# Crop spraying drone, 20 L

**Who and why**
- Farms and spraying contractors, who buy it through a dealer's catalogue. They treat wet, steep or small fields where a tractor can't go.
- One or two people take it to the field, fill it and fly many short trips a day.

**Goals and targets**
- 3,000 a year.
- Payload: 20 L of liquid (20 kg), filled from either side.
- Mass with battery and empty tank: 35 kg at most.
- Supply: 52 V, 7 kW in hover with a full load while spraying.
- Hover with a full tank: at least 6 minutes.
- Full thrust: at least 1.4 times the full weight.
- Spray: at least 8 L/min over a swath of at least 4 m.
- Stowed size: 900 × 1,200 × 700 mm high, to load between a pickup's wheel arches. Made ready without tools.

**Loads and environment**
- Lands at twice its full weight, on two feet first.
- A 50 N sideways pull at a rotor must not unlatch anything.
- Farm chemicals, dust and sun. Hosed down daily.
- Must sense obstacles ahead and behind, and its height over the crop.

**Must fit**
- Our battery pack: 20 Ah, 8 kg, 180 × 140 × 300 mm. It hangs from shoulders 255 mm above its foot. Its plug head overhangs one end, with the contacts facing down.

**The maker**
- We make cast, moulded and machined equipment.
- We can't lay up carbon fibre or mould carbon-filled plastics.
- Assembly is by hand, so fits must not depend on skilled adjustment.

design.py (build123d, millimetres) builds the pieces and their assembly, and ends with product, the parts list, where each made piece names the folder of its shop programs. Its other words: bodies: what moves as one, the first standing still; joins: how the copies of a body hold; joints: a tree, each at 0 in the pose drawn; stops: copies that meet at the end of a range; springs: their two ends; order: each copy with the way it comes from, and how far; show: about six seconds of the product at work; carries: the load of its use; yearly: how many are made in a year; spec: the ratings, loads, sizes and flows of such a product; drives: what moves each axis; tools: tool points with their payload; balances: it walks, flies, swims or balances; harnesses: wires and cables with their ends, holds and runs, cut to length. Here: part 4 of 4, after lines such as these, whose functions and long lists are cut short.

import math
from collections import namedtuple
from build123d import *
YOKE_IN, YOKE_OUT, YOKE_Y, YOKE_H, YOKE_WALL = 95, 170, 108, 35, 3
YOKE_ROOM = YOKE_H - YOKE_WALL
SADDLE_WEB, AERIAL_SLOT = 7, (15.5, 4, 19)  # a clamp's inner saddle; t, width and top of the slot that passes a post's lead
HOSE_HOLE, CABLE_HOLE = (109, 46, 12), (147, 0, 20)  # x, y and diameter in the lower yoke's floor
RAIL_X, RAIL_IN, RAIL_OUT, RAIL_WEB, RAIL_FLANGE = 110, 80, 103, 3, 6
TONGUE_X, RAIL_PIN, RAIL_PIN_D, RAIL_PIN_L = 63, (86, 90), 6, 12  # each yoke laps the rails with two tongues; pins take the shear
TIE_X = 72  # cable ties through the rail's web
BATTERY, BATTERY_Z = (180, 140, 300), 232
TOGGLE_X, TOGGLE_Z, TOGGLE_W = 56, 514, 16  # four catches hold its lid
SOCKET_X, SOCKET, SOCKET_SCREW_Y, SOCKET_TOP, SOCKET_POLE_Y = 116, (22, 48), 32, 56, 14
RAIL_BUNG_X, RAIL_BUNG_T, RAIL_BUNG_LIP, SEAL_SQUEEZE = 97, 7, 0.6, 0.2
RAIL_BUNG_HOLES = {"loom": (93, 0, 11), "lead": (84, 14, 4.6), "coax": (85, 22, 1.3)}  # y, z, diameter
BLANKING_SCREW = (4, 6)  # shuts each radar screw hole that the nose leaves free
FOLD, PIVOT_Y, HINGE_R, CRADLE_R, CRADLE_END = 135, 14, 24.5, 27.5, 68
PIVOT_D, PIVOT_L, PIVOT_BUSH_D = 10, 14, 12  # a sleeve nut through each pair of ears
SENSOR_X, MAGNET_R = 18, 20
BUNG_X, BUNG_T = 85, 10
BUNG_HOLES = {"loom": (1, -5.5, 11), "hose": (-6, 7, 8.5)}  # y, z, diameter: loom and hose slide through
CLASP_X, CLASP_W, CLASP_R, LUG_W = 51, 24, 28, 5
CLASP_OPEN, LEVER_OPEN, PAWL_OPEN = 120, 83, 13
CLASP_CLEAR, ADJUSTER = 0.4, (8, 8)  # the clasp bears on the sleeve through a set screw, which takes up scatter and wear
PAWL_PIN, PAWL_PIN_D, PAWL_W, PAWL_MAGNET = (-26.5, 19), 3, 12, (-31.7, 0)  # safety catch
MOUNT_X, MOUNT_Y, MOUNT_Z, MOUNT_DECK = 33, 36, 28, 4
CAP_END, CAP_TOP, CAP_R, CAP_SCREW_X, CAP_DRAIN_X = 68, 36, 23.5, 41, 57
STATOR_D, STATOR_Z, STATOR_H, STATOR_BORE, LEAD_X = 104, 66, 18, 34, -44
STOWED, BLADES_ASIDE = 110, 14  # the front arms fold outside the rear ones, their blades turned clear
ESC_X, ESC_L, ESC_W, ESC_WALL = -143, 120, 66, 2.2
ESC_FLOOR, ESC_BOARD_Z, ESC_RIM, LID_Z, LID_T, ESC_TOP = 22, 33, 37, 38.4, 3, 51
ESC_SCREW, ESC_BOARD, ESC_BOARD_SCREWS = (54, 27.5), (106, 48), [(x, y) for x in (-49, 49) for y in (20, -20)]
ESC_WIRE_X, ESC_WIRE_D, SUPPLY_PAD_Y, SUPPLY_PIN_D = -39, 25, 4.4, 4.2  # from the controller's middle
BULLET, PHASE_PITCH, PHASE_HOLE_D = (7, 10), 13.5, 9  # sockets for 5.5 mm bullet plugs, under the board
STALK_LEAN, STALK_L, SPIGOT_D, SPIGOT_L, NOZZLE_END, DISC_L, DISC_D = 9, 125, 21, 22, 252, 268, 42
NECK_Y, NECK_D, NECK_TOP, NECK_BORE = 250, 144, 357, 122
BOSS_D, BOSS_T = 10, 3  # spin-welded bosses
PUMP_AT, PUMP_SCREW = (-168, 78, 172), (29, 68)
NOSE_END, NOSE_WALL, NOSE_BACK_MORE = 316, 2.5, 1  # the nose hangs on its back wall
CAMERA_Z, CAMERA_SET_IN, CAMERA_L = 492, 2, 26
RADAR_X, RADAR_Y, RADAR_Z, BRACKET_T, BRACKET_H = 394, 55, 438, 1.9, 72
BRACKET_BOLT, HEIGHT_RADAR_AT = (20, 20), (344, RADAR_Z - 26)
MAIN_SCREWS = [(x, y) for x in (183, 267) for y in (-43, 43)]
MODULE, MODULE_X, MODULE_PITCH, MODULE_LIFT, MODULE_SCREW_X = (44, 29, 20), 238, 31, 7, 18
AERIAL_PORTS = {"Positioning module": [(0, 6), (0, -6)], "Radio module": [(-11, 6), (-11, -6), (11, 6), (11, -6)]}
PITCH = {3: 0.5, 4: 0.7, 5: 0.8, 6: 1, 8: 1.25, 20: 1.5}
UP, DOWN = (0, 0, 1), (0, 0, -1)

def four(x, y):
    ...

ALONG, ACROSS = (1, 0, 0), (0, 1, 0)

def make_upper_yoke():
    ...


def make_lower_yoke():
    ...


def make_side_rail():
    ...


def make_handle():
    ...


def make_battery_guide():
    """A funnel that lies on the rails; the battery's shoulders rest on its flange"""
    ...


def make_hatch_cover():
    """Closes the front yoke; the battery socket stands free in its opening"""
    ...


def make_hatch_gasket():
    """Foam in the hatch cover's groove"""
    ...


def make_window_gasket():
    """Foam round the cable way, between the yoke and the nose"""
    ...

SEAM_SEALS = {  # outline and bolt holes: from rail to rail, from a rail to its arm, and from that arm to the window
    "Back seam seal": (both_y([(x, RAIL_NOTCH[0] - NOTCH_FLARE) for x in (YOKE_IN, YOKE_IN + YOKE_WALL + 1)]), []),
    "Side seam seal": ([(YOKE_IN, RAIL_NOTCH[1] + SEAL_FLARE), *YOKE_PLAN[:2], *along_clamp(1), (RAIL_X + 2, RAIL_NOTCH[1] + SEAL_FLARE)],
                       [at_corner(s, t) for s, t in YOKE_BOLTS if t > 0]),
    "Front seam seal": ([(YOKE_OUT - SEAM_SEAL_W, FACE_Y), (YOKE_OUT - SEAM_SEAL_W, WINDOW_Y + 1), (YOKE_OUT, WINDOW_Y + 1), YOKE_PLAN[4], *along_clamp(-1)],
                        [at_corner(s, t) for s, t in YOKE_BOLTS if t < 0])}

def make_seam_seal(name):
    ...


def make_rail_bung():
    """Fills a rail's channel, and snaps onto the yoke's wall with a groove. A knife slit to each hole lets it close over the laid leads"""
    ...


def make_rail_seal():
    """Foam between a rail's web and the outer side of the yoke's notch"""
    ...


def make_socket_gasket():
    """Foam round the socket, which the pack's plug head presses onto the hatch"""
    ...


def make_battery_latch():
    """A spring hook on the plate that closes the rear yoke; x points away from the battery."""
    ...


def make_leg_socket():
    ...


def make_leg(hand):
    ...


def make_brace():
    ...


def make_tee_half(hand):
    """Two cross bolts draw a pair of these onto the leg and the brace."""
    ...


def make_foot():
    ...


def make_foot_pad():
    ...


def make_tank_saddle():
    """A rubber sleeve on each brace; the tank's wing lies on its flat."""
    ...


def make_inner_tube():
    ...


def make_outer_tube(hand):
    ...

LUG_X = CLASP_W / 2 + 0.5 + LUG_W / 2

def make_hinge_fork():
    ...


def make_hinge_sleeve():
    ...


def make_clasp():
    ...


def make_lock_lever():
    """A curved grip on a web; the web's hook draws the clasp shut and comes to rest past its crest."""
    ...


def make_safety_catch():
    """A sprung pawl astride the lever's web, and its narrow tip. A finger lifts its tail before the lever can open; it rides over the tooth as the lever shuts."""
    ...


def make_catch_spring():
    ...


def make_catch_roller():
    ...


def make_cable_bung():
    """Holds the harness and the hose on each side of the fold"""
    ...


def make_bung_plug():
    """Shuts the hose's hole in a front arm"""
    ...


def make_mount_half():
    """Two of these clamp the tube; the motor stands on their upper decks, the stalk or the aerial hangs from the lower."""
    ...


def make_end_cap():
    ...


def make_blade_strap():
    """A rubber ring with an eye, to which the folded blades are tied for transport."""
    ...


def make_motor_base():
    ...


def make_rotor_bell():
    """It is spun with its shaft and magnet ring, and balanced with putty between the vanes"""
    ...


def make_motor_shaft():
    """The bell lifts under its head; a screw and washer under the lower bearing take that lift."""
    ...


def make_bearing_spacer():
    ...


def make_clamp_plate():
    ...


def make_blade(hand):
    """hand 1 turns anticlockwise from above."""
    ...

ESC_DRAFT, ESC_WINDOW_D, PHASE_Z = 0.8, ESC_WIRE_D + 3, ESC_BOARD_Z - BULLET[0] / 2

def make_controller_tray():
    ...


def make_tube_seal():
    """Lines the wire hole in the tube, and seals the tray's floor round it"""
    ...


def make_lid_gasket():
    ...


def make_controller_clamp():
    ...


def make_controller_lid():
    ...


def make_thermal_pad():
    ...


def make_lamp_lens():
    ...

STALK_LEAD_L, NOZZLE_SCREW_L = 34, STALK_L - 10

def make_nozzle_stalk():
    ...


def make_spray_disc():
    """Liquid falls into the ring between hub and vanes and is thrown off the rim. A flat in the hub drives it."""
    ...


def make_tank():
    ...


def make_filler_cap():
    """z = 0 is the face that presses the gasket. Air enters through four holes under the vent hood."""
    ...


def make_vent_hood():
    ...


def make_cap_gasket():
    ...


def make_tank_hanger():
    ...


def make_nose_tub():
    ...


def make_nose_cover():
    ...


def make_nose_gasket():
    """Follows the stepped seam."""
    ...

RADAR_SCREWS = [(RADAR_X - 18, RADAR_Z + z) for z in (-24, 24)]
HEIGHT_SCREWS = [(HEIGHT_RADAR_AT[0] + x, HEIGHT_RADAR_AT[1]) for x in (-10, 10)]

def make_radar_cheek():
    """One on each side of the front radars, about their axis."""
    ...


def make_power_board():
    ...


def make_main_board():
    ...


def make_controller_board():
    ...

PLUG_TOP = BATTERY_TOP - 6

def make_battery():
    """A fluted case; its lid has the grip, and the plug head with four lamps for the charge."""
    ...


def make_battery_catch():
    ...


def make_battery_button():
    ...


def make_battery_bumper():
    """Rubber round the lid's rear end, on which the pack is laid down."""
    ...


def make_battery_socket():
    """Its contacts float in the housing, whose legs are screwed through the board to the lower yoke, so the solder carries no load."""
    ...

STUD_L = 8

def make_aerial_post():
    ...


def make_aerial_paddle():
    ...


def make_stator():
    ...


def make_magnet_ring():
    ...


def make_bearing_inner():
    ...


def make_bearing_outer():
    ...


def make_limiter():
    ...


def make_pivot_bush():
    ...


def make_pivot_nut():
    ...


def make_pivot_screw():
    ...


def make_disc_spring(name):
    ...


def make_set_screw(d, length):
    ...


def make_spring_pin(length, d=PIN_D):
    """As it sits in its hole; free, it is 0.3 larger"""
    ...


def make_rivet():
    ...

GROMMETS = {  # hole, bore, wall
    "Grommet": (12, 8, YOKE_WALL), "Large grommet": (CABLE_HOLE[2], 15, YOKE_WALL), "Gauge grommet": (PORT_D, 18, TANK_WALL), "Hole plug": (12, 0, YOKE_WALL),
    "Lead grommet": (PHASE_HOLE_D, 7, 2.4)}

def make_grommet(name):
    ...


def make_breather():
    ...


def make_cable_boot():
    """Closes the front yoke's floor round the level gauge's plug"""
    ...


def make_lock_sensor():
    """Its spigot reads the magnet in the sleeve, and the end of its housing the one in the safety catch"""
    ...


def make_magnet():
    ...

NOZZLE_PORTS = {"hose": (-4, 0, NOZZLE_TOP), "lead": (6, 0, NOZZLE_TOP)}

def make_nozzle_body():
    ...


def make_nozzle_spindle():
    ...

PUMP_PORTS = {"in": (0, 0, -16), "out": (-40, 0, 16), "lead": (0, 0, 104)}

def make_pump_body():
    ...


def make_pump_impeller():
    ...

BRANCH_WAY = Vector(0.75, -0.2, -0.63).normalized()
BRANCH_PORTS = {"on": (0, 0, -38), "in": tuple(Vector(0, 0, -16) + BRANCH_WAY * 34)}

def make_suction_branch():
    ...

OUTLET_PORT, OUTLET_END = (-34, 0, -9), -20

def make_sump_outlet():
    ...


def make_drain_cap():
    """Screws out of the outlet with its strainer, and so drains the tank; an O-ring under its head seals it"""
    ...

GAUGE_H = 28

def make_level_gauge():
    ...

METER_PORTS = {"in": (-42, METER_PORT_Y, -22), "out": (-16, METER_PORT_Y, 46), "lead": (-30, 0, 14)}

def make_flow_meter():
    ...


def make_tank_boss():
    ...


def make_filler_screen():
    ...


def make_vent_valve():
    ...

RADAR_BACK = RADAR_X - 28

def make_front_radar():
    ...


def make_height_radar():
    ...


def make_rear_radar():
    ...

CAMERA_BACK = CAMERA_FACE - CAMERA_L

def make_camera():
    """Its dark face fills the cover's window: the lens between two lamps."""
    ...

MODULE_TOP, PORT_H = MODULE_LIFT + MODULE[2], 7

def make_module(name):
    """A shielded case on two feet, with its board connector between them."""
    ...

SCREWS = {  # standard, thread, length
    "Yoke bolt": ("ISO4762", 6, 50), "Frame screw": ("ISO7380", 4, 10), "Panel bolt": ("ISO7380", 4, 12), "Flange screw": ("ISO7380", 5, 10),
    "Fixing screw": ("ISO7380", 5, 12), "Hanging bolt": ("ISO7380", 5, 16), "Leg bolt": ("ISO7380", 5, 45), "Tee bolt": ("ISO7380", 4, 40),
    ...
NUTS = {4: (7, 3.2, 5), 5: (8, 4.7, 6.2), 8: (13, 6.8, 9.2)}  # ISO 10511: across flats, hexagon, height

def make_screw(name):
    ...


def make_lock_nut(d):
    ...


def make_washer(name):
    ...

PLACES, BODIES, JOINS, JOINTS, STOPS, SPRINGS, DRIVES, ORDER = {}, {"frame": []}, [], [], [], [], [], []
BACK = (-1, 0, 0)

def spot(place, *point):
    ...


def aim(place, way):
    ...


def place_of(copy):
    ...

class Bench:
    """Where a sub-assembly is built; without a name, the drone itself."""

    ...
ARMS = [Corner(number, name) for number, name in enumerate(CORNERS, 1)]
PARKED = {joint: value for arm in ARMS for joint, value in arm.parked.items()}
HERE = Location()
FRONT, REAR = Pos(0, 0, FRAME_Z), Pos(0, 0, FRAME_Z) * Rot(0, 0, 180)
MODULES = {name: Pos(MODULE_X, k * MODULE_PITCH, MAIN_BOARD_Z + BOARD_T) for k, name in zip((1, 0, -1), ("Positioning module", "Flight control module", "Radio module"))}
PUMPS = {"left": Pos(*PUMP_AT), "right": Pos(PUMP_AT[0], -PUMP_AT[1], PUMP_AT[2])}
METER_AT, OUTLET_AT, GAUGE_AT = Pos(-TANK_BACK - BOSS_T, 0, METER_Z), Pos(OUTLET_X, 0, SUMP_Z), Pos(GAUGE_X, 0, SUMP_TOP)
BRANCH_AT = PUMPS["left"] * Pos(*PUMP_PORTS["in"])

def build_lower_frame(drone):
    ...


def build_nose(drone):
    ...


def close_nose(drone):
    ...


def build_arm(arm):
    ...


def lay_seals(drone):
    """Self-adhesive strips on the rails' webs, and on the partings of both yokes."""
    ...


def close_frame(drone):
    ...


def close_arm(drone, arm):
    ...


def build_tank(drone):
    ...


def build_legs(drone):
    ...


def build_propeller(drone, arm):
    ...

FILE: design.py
def load_battery(drone):
    catches = [Pos(x, y, TOGGLE_Z) * Rot(0, 0, 180 * (y < 0)) for x, y in four(TOGGLE_X, BATTERY[1] / 2)]
    parts = {"Battery": HERE, "Battery catch": catches, "Battery button": Pos(SOCKET_X, 0, PLUG_TOP), "Battery bumper": HERE}
    drone.put([copy for piece, places in parts.items() for copy in drone.copies(piece, places)], UP, 360)
    JOINS.append(["Battery-1", "Battery latch-1", "snap"])


def build_drone():
    drone = Bench()
    build_lower_frame(drone)
    lay_seals(drone)
    build_nose(drone)
    for arm in ARMS:
        drone.take(build_arm(arm), UP, 80)
    close_frame(drone)
    build_tank(drone)
    build_legs(drone)
    for arm in ARMS:
        close_arm(drone, arm)
    close_nose(drone)
    load_battery(drone)
    for arm in ARMS:
        build_propeller(drone, arm)


build_drone()


# ---------------------------------------------------------------- wiring and hoses
# Rails
#   VBAT    battery, 52 V, 134 A in hover at full load while it sprays and 290 A for seconds; its own button switches it, its management warns before it cuts
#   VAUX    VBAT behind a 2 A fuse: the converters on the power board and the main board
#   VPUMP   VBAT behind a 3 A fuse on the power board;  VNOZZLE  VBAT behind a 4 A fuse on each rear controller
#   +12V    1 A on each board: gate drivers and lamp; rear radar; front radar, height radar and camera
#   +5V     1 A on the main board: the three modules;  0.1 A on the power board: lock sensors, flow meter, level gauge
# Loads
#   rotor motors    bridge on each controller board, three phase leads, 49 A in hover and 79 A for seconds; sensorless, no brake; the remote stops them
#                   arm harness on an XT90, 32 A (35 A with a nozzle) and 72 A for seconds; still unfused: before release each feed needs a fuse on the power board
#   nozzles         own driver, speed by pulse width from the rear controller;  nozzle lead, 2.9 A
#   pumps           own driver, speed by pulse width from the power board;  spray harness, 0.6 A each
#   lock sensors    inputs of the power board;  arm harness.  Each tells that its arm lies in the cradle and its safety catch is home
#   flow meter      pulse inputs of the power board;  spray harness.  Level gauge: analogue input behind a divider, own lead
#   radars, camera  CAN and video, own leads.  Aerials: coaxial leads to the positioning and the radio module
# Buses, both CAN at 250 kbit/s, which bears stubs of 1 m
#   CANH, CANL          flight control, controllers and power board; a pulse-width THROTTLE line to each controller takes over if it fails
#   SENSOR_H, SENSOR_L  flight control, radars and the battery's management
# Every board has a conformal coat, and each controller a gasket. The front yoke and the nose are one sealed room, which breathes through a membrane:
#   foam strips shut the parting, bungs the rails and the arms, gaskets the hatch, the battery socket, the window and the cover;
#   the rails' flanges are bedded in silicone, and a dab fills the grommet round the two radar leads

HARNESSES = []
PHASE, THICK, THIN, LIGHT = "AWG8 silicone", "AWG10 silicone", "AWG26 silicone", "AWG22 silicone"  # the first two bear 68 and 51 A
COAX = {"kind": "coax", "d": 1.37}
COMMANDS = {"kind": "2x2x0.08 screened twisted-pair robot cable", "d": 3.4}
HOSE_BORES = {8: 6, 10: 7, 12: 9}


def end(copy, by, place, at, out, **more):
    return {"on": copy, "by": by, "at": spot(place, *at), "out": aim(place, out), **more}


def socket(board, ref, **more):
    return {"board": board, "ref": ref, **more}


def hold(place, at, along=ALONG, **by):
    return {**by, "at": spot(place, *at), "along": aim(place, along)}


def led(place, *points):
    return [spot(place, *point) for point in points]


def harness(name, after, ends, runs, holds=None, **contents):
    HARNESSES.append({"name": name, "after": after, "ends": ends, "holds": holds or {}, "runs": runs, **contents})


def aerial_port(module, number):
    return end(f"{module}-1", "SMA", MODULES[module], (*AERIAL_PORTS[module][number], MODULE_TOP + PORT_H), UP, fitted_in_place=True, keyed="coloured sleeves")


def bung_holds(arm, hole):
    """In the inner and in the outer tube."""
    return {name: hold(arm.section(x), (*BUNG_HOLES[hole][:2], 0), (0, 0, arm.hand), by=f"Cable bung-{2 * arm.number - (x < 0)}")
            for name, x in (("inner", -BUNG_X), ("outer", BUNG_X))}


def rail_bung_hold(sy, hole):
    y, z, _ = RAIL_BUNG_HOLES[hole]
    return hold(FRONT, (RAIL_BUNG_X, sy * y, z), by=f"Rail bung-{1 + (sy < 0)}")


def side_of(arm, *points):
    """Points about the middle of the frame, given for the left side."""
    return led(FRONT, *((x, arm.sy * y, z) for x, y, z in points))


def bullet(arm, ref, at, out):
    return socket(f"Controller board-{arm.number}", ref, by="bullet", at=spot(arm.controller, *at), out=aim(arm.tip, out), amps=90, mm2=10, keyed="coloured sleeves")


def wire_arm(arm):
    n, x, mouth = arm.number, ESC_X + ESC_WIRE_X, ESC_BOARD_Z - BULLET[1]
    ends = {"power": socket("Power board-1", f"J1{n}", keyed="lead length"), "signals": socket("Power board-1", f"J2{n}", keyed="lead length", fitted_in_place=True),
            "lock": end(f"Lock sensor-{n}", "lead", arm.fold, (SENSOR_X - 3, 8.5 - CRADLE_R, 0), BACK, row=aim(arm.fold, UP), pitch=1.2),
            "plus": bullet(arm, "J1", (ESC_WIRE_X, SUPPLY_PAD_Y, mouth), DOWN), "minus": bullet(arm, "J2", (ESC_WIRE_X, -SUPPLY_PAD_Y, mouth), DOWN),
            "bus": socket(f"Controller board-{n}", "J3")}
    holds = {**bung_holds(arm, "loom"), "tip": hold(arm.tip, (x - 50, 0, -5))}
    if arm.rear:
        holds["root"] = rail_bung_hold(arm.sy, "loom")
        holds |= {name: hold(FRONT, (way * TIE_X, arm.sy * (RAIL_OUT - RAIL_WEB - 5.8), 0), tie=f"Side rail-{1 + (arm.sy < 0)}") for name, way in (("head", 1), ("tail", -1))}
        runs = [["power", 82, *side_of(arm, (121, 63, 22), (117, 85, 7)), "root"], ["signals", 82, *side_of(arm, (113, 59, 3), (119, 80, -3)), "root"],
                {"via": ["root", RAIL_BUNG_X - TIE_X + 0.5, "head", 2 * TIE_X + 1, "tail",
                         250, *side_of(arm, (-105, 89, -4), (-132, 85, -6)), spot(arm.root, 50, 0, -7), "inner"], "cover": "braid"}]
    else:
        holds["root"] = hold(arm.root, (40, 0, 0))
        runs = [["power", 108, *side_of(arm, (138, 59, 23), (136, 80, 9)), "root"], ["signals", 98, *side_of(arm, (148, 58, 4), (142, 80, -2)), "root"],
                {"via": ["root", 137, "inner"], "cover": "braid"}]
    runs += [{"via": ["inner", 176 if arm.rear else 182, "outer"], "cover": "braid"}, ["inner", 108, spot(arm.fold, -27, -13, -3), "lock"],
             {"via": ["outer", 143, "tip"], "cover": "braid"},
             ["tip", 63, spot(arm.tip, x - 14, SUPPLY_PAD_Y, -6), "plus"], ["tip", 63, spot(arm.tip, x - 14, -SUPPLY_PAD_Y, -6), "minus"], ["tip", 60, "bus"]]
    amps = 35 if arm.rear else 32
    wires = [["VBAT", "power.2", "plus.1", f"{THICK} red", amps], ["GND>RETURN", "power.1", "minus.1", f"{THICK} black", amps],
             ["+5V", "signals.1", "lock.1", f"{THIN} red", 0.01], [f"LOCK_{n}", "signals.2", "lock.2", f"{THIN} white"], ["GND", "signals.3", "lock.3", f"{THIN} black", 0.01]]
    cores = (("CANH", "yellow"), ("CANL", "green"), (f"THROTTLE_{n}>THROTTLE", "white"), ("GND>SCREEN", "black"))
    cables = [{**COMMANDS, "from": "signals", "to": "bus", "cores": [[net, str(pin + 3), str(pin), colour, 0.02] for pin, (net, colour) in enumerate(cores, 1)]}]
    if not arm.rear:
        ends |= {"paddle": end(f"Aerial paddle-{1 + (arm.sy < 0)}", "SMA", arm.tip, (0, 0, -MOUNT_Z), UP), "radio": aerial_port("Radio module", 2 + (arm.sy < 0))}
        runs += [["tip", 255, *led(arm.tip, (x, 0, -14), (-22, 0, 6)), "paddle"],
                 ["radio", 222, *led(FRONT, (225, 14 * arm.sy - 24, 34)), *side_of(arm, (170, 24, 6), (156, 38, 16), (148, 72, 6)), "root"]]
        cables.append({**COAX, "from": "paddle", "to": "radio"})
    harness(f"{arm.name} arm", f"@{arm.name} whole arm", ends, runs, holds, wires=wires, cables=cables)

    ends, runs, wires = {}, [], []
    for k, phase in enumerate("ABC", -1):
        ends |= {f"plug {phase}": bullet(arm, f"J{6 + k}", (ESC_BOARD[0] / 2, k * PHASE_PITCH, PHASE_Z), ALONG),
                 f"coil {phase}": end(f"Stator-{n}", "lead", arm.tip, (LEAD_X, 7.7 * k, STATOR_Z - 2.5), DOWN)}
        runs.append([f"plug {phase}", 59, f"coil {phase}"])
        wires.append([f"PHASE_{phase}", f"plug {phase}.1", f"coil {phase}.1", f"{PHASE} black", 49])
    harness(f"{arm.name} motor", f"Board screw-{len(MAIN_SCREWS) + n * len(ESC_BOARD_SCREWS)}", ends, runs, wires=wires)


def wire_post(arm):
    """The front posts serve the positioning module, the rear ones the radio."""
    post = f"Aerial post-{1 + 2 * arm.rear + (arm.hand < 0)}"
    t, _, top = AERIAL_SLOT
    out = led(arm.root, *((s, -t * arm.hand, top - 2) for s in (14, 2)))
    if arm.rear:
        port = aerial_port("Radio module", arm.sy < 0)
        holds = {"rail": hold(FRONT, (30, arm.sy * (RAIL_IN + 5), YOKE_ROOM - RAIL_FLANGE - 0.8), by="tape", on=f"Side rail-{1 + (arm.sy < 0)}"),
                 "bung": rail_bung_hold(arm.sy, "coax")}
        way = [220, *out, *side_of(arm, (-124, 72, 26), (-98, 85, 23)), "rail", 67, "bung",
               210, *side_of(arm, (121, 79, 24), (130, 54, 22), (150, 22, 19), (170, 12, 11)), spot(FRONT, 205, 8 * arm.sy - 20, 30)]
    else:
        port, holds = aerial_port("Positioning module", arm.sy < 0), {}
        way = [216, *out, *side_of(arm, (146, 50, 24), (157, 28, 18), (172, 20, 10)), spot(FRONT, 212, 12 * arm.sy + 22, 36)]
    harness(f"{arm.name} aerial", "@rear upper yoke", {"post": end(post, "lead", place_of(post), (0, 0, -STUD_L), DOWN), "port": port},
            [["post", *way, "port"]], holds, cables=[{**COAX, "from": "post", "to": "port"}])


def hose(name, after, d, ends, runs, holds=None):
    harness(name, after, ends, runs, holds, cables=[{"kind": f"black PU hose {d}x{HOSE_BORES[d]}", "finish": "black", "d": d, "from": "inlet", "to": "outlet"}])


def feed_nozzle(arm):
    nozzle, cap, x = f"Nozzle body-{arm.number - 1}", f"End cap-{arm.number}", ESC_X + ESC_WIRE_X
    ends = {"plug": socket(f"Controller board-{arm.number}", "J4"),
            "nozzle": end(nozzle, "lead", arm.stalk, NOZZLE_PORTS["lead"], UP, row=aim(arm.stalk, ACROSS), pitch=1.8)}
    way = [*led(arm.tip, (x + 22, 5, 8), (-60, 11, -7), (0, 11, -7), (44, 2, -6), (CAP_DRAIN_X, 0, -23), (50, 0, -50)), *led(arm.stalk, (18, 0, -STALK_LEAD_L), (7, 0, -52))]
    harness(f"{arm.name} nozzle", cap, ends, [{"via": ["plug", 400, *way, "nozzle"], "cover": "sleeve"}],
            wires=[[net, f"plug.{pin}", f"nozzle.{pin}", f"{LIGHT} {colour}", amps]
                   for pin, (net, colour, amps) in enumerate((("VNOZZLE", "red", 2.9), ("GND", "black", 2.9), ("NOZZLE", "white", 0.01)), 1)])
    px, py, pz = METER_PORTS["out"]
    floor = hold(FRONT, (-HOSE_HOLE[0], arm.sy * HOSE_HOLE[1], 1.5 - YOKE_H), UP, by=f"Grommet-{1 + (arm.sy > 0)}")
    hose(f"{arm.name} hose", f"@{arm.name} whole arm", 8,  # laid while the yoke and the tube's end are open
         {"inlet": end("Flow meter-1", "fitting", METER_AT, (px, arm.sy * py, pz), UP, after="@tank"), "outlet": end(nozzle, "fitting", arm.stalk, NOZZLE_PORTS["hose"], UP)},
         [["inlet", 152, "floor"], ["floor", 248, *led(arm.root, (-8, 0, 7), (60, 0, 9)), "inner"], ["inner", 178, "outer"],
          ["outer", 505, *led(arm.tip, (x - 45, -12, 4), (x, -13, 0), (-45, -3, 12), (-10, 0, 5), (0, 0, -22)), "outlet"]],
         {"floor": floor, **bung_holds(arm, "hose")})


def plumb_tank():
    after = "Tee bolt-8"
    hose("sump hose", after, 12, {"inlet": end("Sump outlet-1", "fitting", OUTLET_AT, OUTLET_PORT, BACK),
                                  "outlet": end("Suction branch-1", "fitting", BRANCH_AT, BRANCH_PORTS["in"], BRANCH_WAY)}, [["inlet", 290, [-30, 35, 62], "outlet"]])
    hose("cross hose", after, 10, {"inlet": end("Suction branch-1", "fitting", BRANCH_AT, BRANCH_PORTS["on"], DOWN),
                                   "outlet": end("Pump body-2", "fitting", PUMPS["right"], PUMP_PORTS["in"], DOWN)}, [["inlet", 250, [PUMP_AT[0], 5, 62], "outlet"]])
    x, y, z = METER_PORTS["in"]
    ends = {"plug": socket("Power board-1", "J4"),
            "meter": end("Flow meter-1", "M8 4", METER_AT, METER_PORTS["lead"], BACK, after="@tank")}
    wires = [["+5V", "plug.5", "meter.1", f"{THIN} red", 0.03], ["FLOW_1", "plug.8", "meter.2", f"{THIN} yellow"], ["FLOW_2", "plug.9", "meter.4", f"{THIN} green"],
             ["GND", "plug.10", "meter.3", f"{THIN} black", 0.03]]
    runs = [{"via": ["plug", 85, *led(FRONT, (131, -46, 13), (121, -65, 10), (110, -80, 13)), "bung", 375, *led(FRONT, (-92, -82, 14), (-112, -66, 20), (-135, -28, 12), (-CABLE_HOLE[0], 0, -34)), "fork"], "cover": "braid"},
            {"via": ["fork", 160, [-205, 0, 300], "meter"], "cover": "sleeve"}]
    for k, (side, place) in enumerate(PUMPS.items(), 1):
        sy, pump = 3 - 2 * k, f"Pump body-{k}"
        hose(f"{side} pump hose", after, 8, {"inlet": end(pump, "fitting", place, PUMP_PORTS["out"], BACK),
                                             "outlet": end("Flow meter-1", "fitting", METER_AT, (x, sy * y, z), BACK)}, [["inlet", 140, [-243, sy * 44, 201], "outlet"]])
        ends[side] = end(pump, "M8 3", place, PUMP_PORTS["lead"], UP, after="@tank", keyed="coloured sleeves")
        runs.append({"via": ["fork", 120, [-170, sy * 50, 350], side], "cover": "sleeve"})
        wires += [["VPUMP", f"plug.{k}", f"{side}.1", f"{THIN} red", 0.6], [f"PUMP_{k}", f"plug.{k + 2}", f"{side}.2", f"{THIN} white"],
                  ["GND", f"plug.{k + 5}", f"{side}.3", f"{THIN} black", 0.6]]
    harness("spray", "@front right whole arm", ends, runs, {"bung": rail_bung_hold(-1, "lead"), "fork": hold(HERE, (-160, 0, 380), UP)}, wires=wires)


def unit_lead(name, after, unit, plug, length, way, cores, holds=None, **size):
    """The cable of a sensor. cores: net, pin of the plug, amps."""
    colours = {"+12V": "brown", "+5V": "brown", "GND": "blue"}
    harness(name, after, {"unit": unit, "plug": plug}, [["unit", length, *way, "plug"]], holds,
            cables=[{"kind": f"{len(cores)}x0.14 cable", **size, "from": "unit", "to": "plug",
                     "cores": [[net, str(k), str(pin), colours.get(net, ("white", "black")[k % 2]), amps] for k, (net, pin, amps) in enumerate(cores, 1)]}])


def wire_sensors():
    def pair(high, low, amps, last=4):
        return [("+12V", 1, amps), (high, 2, 0.02), (low, 3, 0.02), ("GND", last, amps)]

    unit_lead("front radar", "@avionics", end("Front radar-1", "lead", HERE, (RADAR_BACK, 2, RADAR_Z), BACK), socket("Main board-1", "J2", keyed="either socket serves"),
              115, [[NOSE_END, 2, RADAR_Z], [284, 1, RADAR_Z + 4]], pair("SENSOR_H", "SENSOR_L", 0.42))
    unit_lead("height radar", "@avionics", end("Height radar-1", "lead", HERE, (348, -12, HEIGHT_RADAR_AT[1] + 11), UP), socket("Main board-1", "J3", keyed="either socket serves"),
              110, [[336, -7, RADAR_Z + 1], [NOSE_END, -2, RADAR_Z], [284, -12, RADAR_Z + 4]], pair("SENSOR_H", "SENSOR_L", 0.17))
    unit_lead("camera", "@avionics", end("Camera-1", "JST GH 4", HERE, (CAMERA_BACK, 4, CAMERA_Z - 3), BACK, row=ACROSS), socket("Main board-1", "J4"),
              150, [[240, 10, 480]], pair("VIDEO_P", "VIDEO_N", 0.25, 5))
    unit_lead("rear radar", "@front right whole arm", end("Rear radar-1", "JST GH 4", REAR, (YOKE_OUT, -20, 0), BACK, row=ACROSS), socket("Power board-1", "J5"),
              316, [*led(FRONT, (-135, 30, 12), (-112, 66, 20), (-92, 82, 14)), "bung", 100, *led(FRONT, (124, 68, 18), (131, 44, 13))], pair("SENSOR_H", "SENSOR_L", 0.17),
              {"bung": rail_bung_hold(1, "lead")}, d=4.8)
    unit_lead("level gauge", "@tank", end("Level gauge-1", "lead", GAUGE_AT, (0, 0, GAUGE_H), UP), socket("Power board-1", "J6"),
              68, [], [("+5V", 1, 0.01), ("LEVEL", 2, 0.01), ("GND", 3, 0.01)])
    harness("avionics", "@avionics", {"supply": socket("Power board-1", "J3"), "main": socket("Main board-1", "J1")},
            [{"via": ["supply", 85, [172, -17, 457], [194, -21, 447], "main"], "cover": "twisted"}],
            wires=[[net, f"supply.{pin}", f"main.{pin}", f"{LIGHT} {colour}", amps]
                   for pin, (net, colour, amps) in enumerate((("VAUX", "red", 0.35), ("CANH", "yellow", 0.02), ("CANL", "green", 0.02), ("GND", "black", 0.35)), 1)])
    nets = ["SENSOR_H", "SENSOR_L", *(f"THROTTLE_{arm.number}" for arm in ARMS)]
    harness("second link", "@avionics", {"supply": socket("Power board-1", "J8"), "main": socket("Main board-1", "J5")},
            [{"via": ["supply", 90, [170, 2, 452], [198, -4, 445], "main"], "cover": "twisted"}],
            wires=[[net, f"supply.{pin}", f"main.{pin}", f"{THIN} {colour}"]
                   for pin, (net, colour) in enumerate(zip(nets, ("yellow", "green", "white", "grey", "blue", "violet")), 1)])


for corner in ARMS:
    wire_arm(corner)
    wire_post(corner)
    if corner.rear:
        feed_nozzle(corner)
plumb_tank()
wire_sensors()


# ---------------------------------------------------------------- parts list

NYLON, DIE_CAST, ALLOY, SHEET, EPDM = "PA6-GF30", "aluminium A380", "aluminium 6061-T6", "aluminium 5052-H32", "rubber EPDM"
BLACK, COATED, ANODISED, ORANGE, RUBBER = "#1f2022 plastic", "#2a2b2d paint", "black anodised", "#f4400f plastic", "black rubber"
MADE = {
    (DIE_CAST, COATED): ["Upper yoke", "Lower yoke", "Leg socket", "Hinge fork", "Hinge sleeve", "Clasp", "Motor base", "Rotor bell", "Controller lid"],
    ("aluminium 6063-T6", ANODISED): ["Side rail"],
    (ALLOY, ANODISED): ["Inner tube", "Outer tube CCW", "Outer tube CW", "Leg right-hand", "Leg left-hand", "Brace", "Clamp plate"],
    (ALLOY, "aluminium"): ["Bearing spacer"],
    (SHEET, ANODISED): ["Tank hanger", "Radar cheek"],
    ("stainless steel 303", "stainless steel"): ["Motor shaft"],
    ("stainless steel 304", "stainless steel"): ["Catch spring"],
    (NYLON, BLACK): ["Handle", "Battery guide", "Tee half right-hand", "Tee half left-hand", "Foot", "Mount half", "End cap", "Controller clamp", "Nozzle stalk"],
    ("PBT-GF30", BLACK): ["Blade CCW", "Blade CW"],
    (NYLON + " V0", BLACK): ["Controller tray", "Hatch cover"],
    (NYLON, ORANGE): ["Lock lever", "Safety catch"],
    ("acetal (POM)", BLACK): ["Battery latch", "Spray disc"],
    ("ASA", BLACK): ["Nose tub"],
    ("ASA", ORANGE): ["Nose cover"],
    ("PC", "#eef6ff plastic"): ["Lamp lens"],
    ("HDPE", "#e9edee plastic"): ["Tank"],
    ("PP", "#3a3b3c plastic"): ["Filler cap"],
    ("PP", ORANGE): ["Vent hood"],
    ("TPU", RUBBER): ["Catch roller"],
    (EPDM, RUBBER): ["Foot pad", "Tank saddle", "Cable bung", "Blade strap", "Tube seal", "Rail bung"],
    ("foam", RUBBER): ["Cap gasket", "Lid gasket", "Socket gasket", "Hatch gasket", "Window gasket", "Rail seal", *SEAM_SEALS],
    ("silicone", "grey rubber"): ["Thermal pad"],
    ("silicone", RUBBER): ["Nose gasket"],
    ("FR4", "green plastic"): ["Power board", "Main board", "Controller board"],
}


def thread(d, start, way, length, male=False):
    return {"male": male, "d": d, "pitch": PITCH[d], "from": list(start), "to": list(Vector(start) + Vector(way) * length)}


def bought(name, grams, material="plastic", finish=BLACK, threads=()):
    return {"bought": name, "grams": grams, "material": material, "finish": finish, **({"threads": list(threads)} if threads else {})}


def side_threads(places):
    return [thread(4, (x, sy * RADAR_Y, z), (0, -sy, 0), 10) for sy in (1, -1) for x, z in places]


MOTOR_KIT = "frameless outrunner motor kit 104 x 18, 36 slots, 42 poles, 80 rpm/V, 52 V 1600 W, epoxy-coated windings"
NOZZLE_UNIT = "centrifugal nozzle motor with driver and anti-drip valve, 52 V 150 W, 16000 rpm, 5 L/min, IP55"
# A line needs 1 bar at 5 L/min: hose 0.25, meter 0.15, anti-drip valve 0.3, nozzle 0.3. That is 8.3 W of the pump's 23 W at the shaft
PUMP_UNIT = "self-priming flexible impeller pump, brushless motor with driver, 52 V 30 W, 2400 rpm, 5 L/min at 1 bar"
BATTERY_UNIT = "lithium battery pack 14S 51.8 V 20 Ah, with management on CAN, protection and thermistors"
OUTLET_UNIT = "spin-weld tank outlet 12 mm, with drain cap and strainer"
PIECES = {
    **{name: {"folder": name.lower().replace(" ", "_").replace("-", "_"), "material": material, "finish": finish}
       for (material, finish), names in MADE.items() for name in names},
    **{name: {"bought": f"{standard} {'' if standard == 'TAPPING' else 'M'}{d}x{length}", "finish": "stainless steel"} for name, (standard, d, length) in SCREWS.items()},
    **{f"Lock nut M{d}": {"bought": f"ISO10511 M{d}", "finish": "stainless steel"} for d in NUTS},
    "Bearing inner": {"bought": "BEARING 6902"},
    "Bearing outer": {"bought": "BEARING 6902"},
    "Magnet": {"bought": "MAGNET 4x2"},
    "Shaft washer": bought("large washer ISO7093 M6, 18 x 1.6", 2.8, "stainless steel", "stainless steel"),
    "Blade washer": bought("thrust washer 12.2 x 32 x 1.5, steel with a PTFE face", 7, "stainless steel with PTFE lining", "stainless steel"),
    "Blade bush": bought("spacer sleeve 8.1 x 12 x 15, ground", 7.2, "stainless steel", "stainless steel"),
    "Blade spring": bought("stainless disc spring 25 x 12.2 x 0.7, 1.6 high when free", 2, "stainless spring steel", "stainless steel"),
    "Hub spacer": bought("aluminium spacer 4.3 x 8 x 15", 1.4, "aluminium", COATED),
    "Compression limiter": bought("flanged compression limiter M5, knurled, 7.5 x 4.1", 1.2, "stainless steel", "stainless steel"),
    "Pivot bush": bought("flanged composite bush 10 x 12 x 6, flange 18", 2.8, "mild steel strip with sintered bronze and PTFE lining", "tin-plated steel"),
    "Pivot nut": bought("sleeve nut 10 x 14, M6, thin hexagon head", 8.6, "stainless steel", "stainless steel", [thread(6, (0, 0, -PIVOT_L), UP, PIVOT_L + 2)]),
    "Pivot spring": bought("stainless disc spring 20 x 10.2 x 1.1, 1.55 high when free", 2, "stainless spring steel", "stainless steel"),
    "Pivot screw": bought("flanged button screw M6 x 12", 4.2, "stainless steel", "stainless steel", [thread(6, (0, 0, 0), DOWN, 12, True)]),
    "Set screw": {"bought": "ISO4026 M{}x{}".format(*ADJUSTER), "finish": "stainless steel"},
    "Blanking screw": {"bought": "ISO4026 M{}x{}".format(*BLANKING_SCREW), "finish": "stainless steel"},
    "Catch pin": bought("coiled spring pin ISO 8750 3 x 12, stainless", 0.4, "stainless spring steel", "stainless steel"),
    "Rail pin": bought("coiled spring pin ISO 8750 6 x 12, stainless", 1.7, "stainless spring steel", "stainless steel"),
    "Clasp pin": bought("coiled spring pin ISO 8750 4 x 35, stainless", 2.2, "stainless spring steel", "stainless steel"),
    "Lever pin": bought("coiled spring pin ISO 8750 4 x 24, stainless", 1.5, "stainless spring steel", "stainless steel"),
    "Rivet": bought("blind rivet 4 x 10, dome, aluminium, grip 5 to 6.5", 0.4, "aluminium AlMg3.5", COATED) | {"set": True},
    "Stator": bought(MOTOR_KIT, 720, "electrical steel and copper", "copper"),
    "Magnet ring": bought(MOTOR_KIT, 240, "steel and NdFeB", "#3c3d40 paint"),
    "Battery": bought(BATTERY_UNIT, 7966, finish="#c9cdd0 plastic"),  # 8 kg with the next three
    "Battery catch": bought(BATTERY_UNIT, 4, finish=ORANGE),
    "Battery button": bought(BATTERY_UNIT, 2, finish=ORANGE),
    "Battery bumper": bought(BATTERY_UNIT, 16, EPDM, RUBBER),
    "Battery socket": bought("battery blade socket 60 V 300 A, anti-spark, floating contacts, two data pins, with solder posts", 120),
    "Aerial post": bought("helical antenna 20 x 90, M6 stud, with coaxial lead", 35, threads=[thread(6, (0, 0, 0), DOWN, STUD_L, True)]),
    "Aerial paddle": bought("blade antenna 2.4 GHz, with SMA socket", 30),
    **{name: bought(f"push-in cable grommet with tapered lip, {hole} x {bore or 'closed'}", hole / 12, EPDM, RUBBER) for name, (hole, bore, _) in GROMMETS.items()},
    "Lock sensor": bought("twin Hall switch 30 x 8 x 5, 5 V, potted, with leads", 3),
    "Bung plug": bought("blanking plug for cable glands, 8.8 x 10", 0.8, "PA6"),
    "Breather": bought("self-adhesive membrane vent 12 mm, IP67", 0.05, "polyester and ePTFE"),
    "Cable boot": bought("push-in conical cable boot, 20 x 4.6", 2.5, EPDM, RUBBER),
    "Nozzle body": bought(NOZZLE_UNIT, 350, "aluminium", COATED, [thread(3, (0, sy * SPIGOT_D / 2, -NOZZLE_SCREW_L), (0, -sy, 0), 6.5) for sy in (1, -1)]),
    "Nozzle spindle": bought(NOZZLE_UNIT, 7, "stainless steel", "stainless steel", [thread(3, (0, 0, 2 - DISC_L), UP, 9)]),
    "Pump body": bought(PUMP_UNIT, 340),
    "Pump impeller": bought(PUMP_UNIT, 25),
    "Flow meter": bought("two-channel ultrasonic flow meter 5 V, push-in ports 8 mm", 160),
    "Level gauge": bought("float level gauge 5 V, 236 long, 19 mm spigot", 70),
    "Suction branch": bought("push-in reducing Y fitting, 12 to 10 mm", 18, "acetal"),
    "Sump outlet": bought(OUTLET_UNIT, 14, "HDPE", "#e9edee plastic", [thread(20, (0, 0, OUTLET_END), UP, 6)]),
    "Drain cap": bought(OUTLET_UNIT, 9, "PP", threads=[thread(20, (0, 0, OUTLET_END), UP, 6, True)]),
    "Tank boss": bought("spin-weld boss with blind M5 insert", 4, "HDPE", "#e9edee plastic", [thread(5, (0, 0, BOSS_T), DOWN, 10.5)]),
    "Filler screen": bought("filler strainer basket 122 x 55, 50 mesh", 25, "PP"),
    "Vent valve": bought("umbrella valve 18 mm", 0.5, "rubber FKM", RUBBER),
    "Front radar": bought("obstacle radar 79 GHz, 12 V 5 W, CAN, IP67", 380, finish="#3c3d40 plastic", threads=side_threads(RADAR_SCREWS)),
    "Height radar": bought("terrain radar 24 GHz, 12 V 2 W, CAN, IP67", 90, threads=side_threads(HEIGHT_SCREWS)),
    "Rear radar": bought("obstacle radar 24 GHz, 12 V 2 W, CAN, IP67", 110),
    "Camera": bought("pilot camera with two lamps, 12 V 3 W, IP67", 40, finish="#0c0d0f plastic"),
    **{name: bought(f"{name.lower()}, plug-in, 5 V 1.5 W", 55, "aluminium", "aluminium", [thread(3, (x, 0, 0), UP, MODULE_LIFT) for x in (-MODULE_SCREW_X, MODULE_SCREW_X)])
       for name in MODULES},
}


def each(links, value, arms=ARMS):
    return {f"{arm.name} {link}": value for arm in arms for link in links}


def spraying(turns):
    return {**each(["disc"], 720 * turns, REAR_ARMS), **{f"{side} pump": 360 * turns for side in PUMPS}}


FRONT_ARMS, REAR_ARMS = ([arm for arm in ARMS if arm.rear == rear] for rear in (False, True))
SHOW = [
    {"move": each(["rotor"], 360), "seconds": 0.8},
    {"move": {**each(["rotor"], 1440), **spraying(2)}, "seconds": 2, "steady": True},
    {"move": {joint: value + 1440 * joint.endswith("rotor") for joint, value in PARKED.items()}, "seconds": 1},
    {"move": each(["catch"], PAWL_OPEN), "seconds": 0.2},
    {"move": each(["lever"], LEVER_OPEN), "seconds": 0.4},
    {"move": {**each(["clasp"], CLASP_OPEN), **each(["catch"], 0)}, "seconds": 0.4},
    {"move": each(["arm"], FOLD, REAR_ARMS), "seconds": 0.9},
    {"move": each(["arm"], STOWED, FRONT_ARMS), "seconds": 0.9},
]


def flow(bar, bore, inlet, outlet):
    return {"of": "water", "bar": bar, "bore": bore, "in": inlet, "out": outlet}


def mouth(place, port, inward):
    return spot(place, *(Vector(port) + Vector(inward) * 2))


FLOWS = [  # hoses lead from each to the next
    flow(0, 8, [0, NECK_Y, NECK_TOP - 70], mouth(OUTLET_AT, OUTLET_PORT, ALONG)),
    flow(1, 4, mouth(PUMPS["right"], PUMP_PORTS["in"], UP), mouth(PUMPS["right"], PUMP_PORTS["out"], ALONG)),
    flow(1, 4, mouth(METER_AT, METER_PORTS["in"], ALONG), mouth(METER_AT, METER_PORTS["out"], DOWN)),
]


def placed(name, piece):
    return [place * piece for place in PLACES[name]]


if __name__ == "__main__":
    assembly = Compound(children=[
        *placed("Lower yoke", make_lower_yoke()),  # Lower yoke
        *placed("Side rail", make_side_rail()),  # Side rail
        *placed("Rail pin", make_spring_pin(RAIL_PIN_L, RAIL_PIN_D)),  # Rail pin
        *placed("Frame screw", make_screw("Frame screw")),  # Frame screw
        *placed("Grommet", make_grommet("Grommet")),  # Grommet
        *placed("Large grommet", make_grommet("Large grommet")),  # Large grommet
        *placed("Hole plug", make_grommet("Hole plug")),  # Hole plug
        *placed("Blanking screw", make_set_screw(*BLANKING_SCREW)),  # Blanking screw
        *placed("Tank hanger", make_tank_hanger()),  # Tank hanger
        *placed("Fixing screw", make_screw("Fixing screw")),  # Fixing screw
        *placed("Lock nut M5", make_lock_nut(5)),  # Lock nut M5
        *placed("Leg socket", make_leg_socket()),  # Leg socket
        *placed("Flange screw", make_screw("Flange screw")),  # Flange screw
        *placed("Power board", make_power_board()),  # Power board
        *placed("Battery socket", make_battery_socket()),  # Battery socket
        *placed("Socket screw", make_screw("Socket screw")),  # Socket screw
        *placed("Small screw", make_screw("Small screw")),  # Small screw
        *placed("Main board", make_main_board()),  # Main board
        *placed("Positioning module", make_module("Positioning module")),  # Positioning module
        *placed("Flight control module", make_module("Flight control module")),  # Flight control module
        *placed("Radio module", make_module("Radio module")),  # Radio module
        *placed("Back seam seal", make_seam_seal("Back seam seal")),  # Back seam seal
        *placed("Side seam seal", make_seam_seal("Side seam seal")),  # Side seam seal
        *placed("Front seam seal", make_seam_seal("Front seam seal")),  # Front seam seal
        *placed("Rail seal", make_rail_seal()),  # Rail seal
        *placed("Nose tub", make_nose_tub()),  # Nose tub
        *placed("Window gasket", make_window_gasket()),  # Window gasket
        *placed("Breather", make_breather()),  # Breather
        *placed("Radar cheek", make_radar_cheek()),  # Radar cheek
        *placed("Panel bolt", make_screw("Panel bolt")),  # Panel bolt
        *placed("Lock nut M4", make_lock_nut(4)),  # Lock nut M4
        *placed("Height radar", make_height_radar()),  # Height radar
        *placed("Front radar", make_front_radar()),  # Front radar
        *placed("Board screw", make_screw("Board screw")),  # Board screw
        *placed("Camera", make_camera()),  # Camera
        *placed("Inner tube", make_inner_tube()),  # Inner tube
        *placed("Cable bung", make_cable_bung()),  # Cable bung
        *placed("Bung plug", make_bung_plug()),  # Bung plug
        *placed("Hinge fork", make_hinge_fork()),  # Hinge fork
        *placed("Rivet", make_rivet()),  # Rivet
        *placed("Pivot bush", make_pivot_bush()),  # Pivot bush
        *placed("Lock sensor", make_lock_sensor()),  # Lock sensor
        *placed("Outer tube CCW", make_outer_tube(1)),  # Outer tube CCW
        *placed("Hinge sleeve", make_hinge_sleeve()),  # Hinge sleeve
        *placed("Magnet", make_magnet()),  # Magnet
        *placed("Blade strap", make_blade_strap()),  # Blade strap
        *placed("Mount half", make_mount_half()),  # Mount half
        *placed("Compression limiter", make_limiter()),  # Compression limiter
        *placed("Mount bolt", make_screw("Mount bolt")),  # Mount bolt
        *placed("Rotor bell", make_rotor_bell()),  # Rotor bell
        *placed("Motor shaft", make_motor_shaft()),  # Motor shaft
        *placed("Magnet ring", make_magnet_ring()),  # Magnet ring
        *placed("Motor base", make_motor_base()),  # Motor base
        *placed("Bearing outer", make_bearing_outer()),  # Bearing outer
        *placed("Bearing inner", make_bearing_inner()),  # Bearing inner
        *placed("Bearing spacer", make_bearing_spacer()),  # Bearing spacer
        *placed("Stator", make_stator()),  # Stator
        *placed("Shaft washer", make_washer("Shaft washer")),  # Shaft washer
        *placed("Shaft screw", make_screw("Shaft screw")),  # Shaft screw
        *placed("Motor screw", make_screw("Motor screw")),  # Motor screw
        *placed("Aerial paddle", make_aerial_paddle()),  # Aerial paddle
        *placed("Hanging bolt", make_screw("Hanging bolt")),  # Hanging bolt
        *placed("Controller tray", make_controller_tray()),  # Controller tray
        *placed("Tube seal", make_tube_seal()),  # Tube seal
        *placed("Lead grommet", make_grommet("Lead grommet")),  # Lead grommet
        *placed("Lid gasket", make_lid_gasket()),  # Lid gasket
        *placed("Controller clamp", make_controller_clamp()),  # Controller clamp
        *placed("Clamp screw", make_screw("Clamp screw")),  # Clamp screw
        *placed("Pivot screw", make_pivot_screw()),  # Pivot screw
        *placed("Pivot nut", make_pivot_nut()),  # Pivot nut
        *placed("Pivot spring", make_disc_spring("Pivot spring")),  # Pivot spring
        *placed("Safety catch", make_safety_catch()),  # Safety catch
        *placed("Catch pin", make_spring_pin(PAWL_W, PAWL_PIN_D)),  # Catch pin
        *placed("Catch spring", make_catch_spring()),  # Catch spring
        *placed("Set screw", make_set_screw(*ADJUSTER)),  # Set screw
        *placed("Catch roller", make_catch_roller()),  # Catch roller
        *placed("Clasp pin", make_spring_pin(2 * LUG_X + LUG_W)),  # Clasp pin
        *placed("Clasp", make_clasp()),  # Clasp

        *placed("Lock lever", make_lock_lever()),  # Lock lever
        *placed("Lever pin", make_spring_pin(CLASP_W)),  # Lever pin
        *placed("Outer tube CW", make_outer_tube(-1)),  # Outer tube CW
        *placed("Nozzle stalk", make_nozzle_stalk()),  # Nozzle stalk
        *placed("Upper yoke", make_upper_yoke()),  # Upper yoke
        *placed("Aerial post", make_aerial_post()),  # Aerial post
        *placed("Yoke bolt", make_screw("Yoke bolt")),  # Yoke bolt
        *placed("Rail bung", make_rail_bung()),  # Rail bung
        *placed("Hatch gasket", make_hatch_gasket()),  # Hatch gasket
        *placed("Hatch cover", make_hatch_cover()),  # Hatch cover
        *placed("Socket gasket", make_socket_gasket()),  # Socket gasket
        *placed("Battery latch", make_battery_latch()),  # Battery latch
        *placed("Rear radar", make_rear_radar()),  # Rear radar
        *placed("Battery guide", make_battery_guide()),  # Battery guide
        *placed("Handle", make_handle()),  # Handle
        *placed("Tank", make_tank()),  # Tank
        *placed("Tank boss", make_tank_boss()),  # Tank boss
        *placed("Sump outlet", make_sump_outlet()),  # Sump outlet
        *placed("Drain cap", make_drain_cap()),  # Drain cap
        *placed("Gauge grommet", make_grommet("Gauge grommet")),  # Gauge grommet
        *placed("Level gauge", make_level_gauge()),  # Level gauge
        *placed("Cable boot", make_cable_boot()),  # Cable boot
        *placed("Pump body", make_pump_body()),  # Pump body
        *placed("Pump impeller", make_pump_impeller()),  # Pump impeller
        *placed("Suction branch", make_suction_branch()),  # Suction branch
        *placed("Flow meter", make_flow_meter()),  # Flow meter
        *placed("Filler screen", make_filler_screen()),  # Filler screen
        *placed("Filler cap", make_filler_cap()),  # Filler cap
        *placed("Vent valve", make_vent_valve()),  # Vent valve
        *placed("Vent hood", make_vent_hood()),  # Vent hood
        *placed("Cap gasket", make_cap_gasket()),  # Cap gasket
        *placed("Brace", make_brace()),  # Brace
        *placed("Tank saddle", make_tank_saddle()),  # Tank saddle
        *placed("Tee half right-hand", make_tee_half(1)),  # Tee half right-hand
        *placed("Tee half left-hand", make_tee_half(-1)),  # Tee half left-hand
        *placed("Brace bolt", make_screw("Brace bolt")),  # Brace bolt
        *placed("Leg right-hand", make_leg(1)),  # Leg right-hand
        *placed("Leg bolt", make_screw("Leg bolt")),  # Leg bolt
        *placed("Foot", make_foot()),  # Foot
        *placed("Foot pad", make_foot_pad()),  # Foot pad
        *placed("Tee bolt", make_screw("Tee bolt")),  # Tee bolt
        *placed("Leg left-hand", make_leg(-1)),  # Leg left-hand
        *placed("End cap", make_end_cap()),  # End cap
        *placed("Cap screw", make_screw("Cap screw")),  # Cap screw
        *placed("Controller board", make_controller_board()),  # Controller board
        *placed("Controller lid", make_controller_lid()),  # Controller lid
        *placed("Thermal pad", make_thermal_pad()),  # Thermal pad
        *placed("Lamp lens", make_lamp_lens()),  # Lamp lens
        *placed("Lid screw", make_screw("Lid screw")),  # Lid screw
        *placed("Nozzle body", make_nozzle_body()),  # Nozzle body
        *placed("Nozzle spindle", make_nozzle_spindle()),  # Nozzle spindle
        *placed("Spray disc", make_spray_disc()),  # Spray disc
        *placed("Nose cover", make_nose_cover()),  # Nose cover
        *placed("Nose gasket", make_nose_gasket()),  # Nose gasket
        *placed("Cover screw", make_screw("Cover screw")),  # Cover screw
        *placed("Battery", make_battery()),  # Battery
        *placed("Battery catch", make_battery_catch()),  # Battery catch
        *placed("Battery button", make_battery_button()),  # Battery button
        *placed("Battery bumper", make_battery_bumper()),  # Battery bumper
        *placed("Clamp plate", make_clamp_plate()),  # Clamp plate
        *placed("Blade washer", make_washer("Blade washer")),  # Blade washer
        *placed("Blade bush", make_washer("Blade bush")),  # Blade bush
        *placed("Blade spring", make_disc_spring("Blade spring")),  # Blade spring
        *placed("Hub spacer", make_washer("Hub spacer")),  # Hub spacer
        *placed("Blade CCW", make_blade(1)),  # Blade CCW
        *placed("Blade bolt", make_screw("Blade bolt")),  # Blade bolt
        *placed("Lock nut M8", make_lock_nut(8)),  # Lock nut M8
        *placed("Hub screw", make_screw("Hub screw")),  # Hub screw
        *placed("Blade CW", make_blade(-1)),  # Blade CW
    ])

product = {
    "name": "Crop spraying drone, four rotors, 20 L",
    "yearly": 3000,
    "pieces": PIECES,
    "bodies": BODIES,
    "joins": JOINS,
    "joints": sorted(JOINTS, key=lambda joint: ["frame", "clasp", "lever", "arm", "rotor"].index(joint["on"].split()[-1])),
    "stops": STOPS,
    "springs": SPRINGS,
    "drives": DRIVES,
    "tools": [{"on": "Tank-1", "at": [30, 0, 240], "payload_kg": 20}],
    "carries": [{"on": ["Tank-1"], "newtons": 200}],
    "balances": True,
    "harnesses": HARNESSES,
    "order": ORDER,
    "show": SHOW,
    "spec": {"grams": 31500, "volts": 52, "watts": 7000, "flows": FLOWS},
}
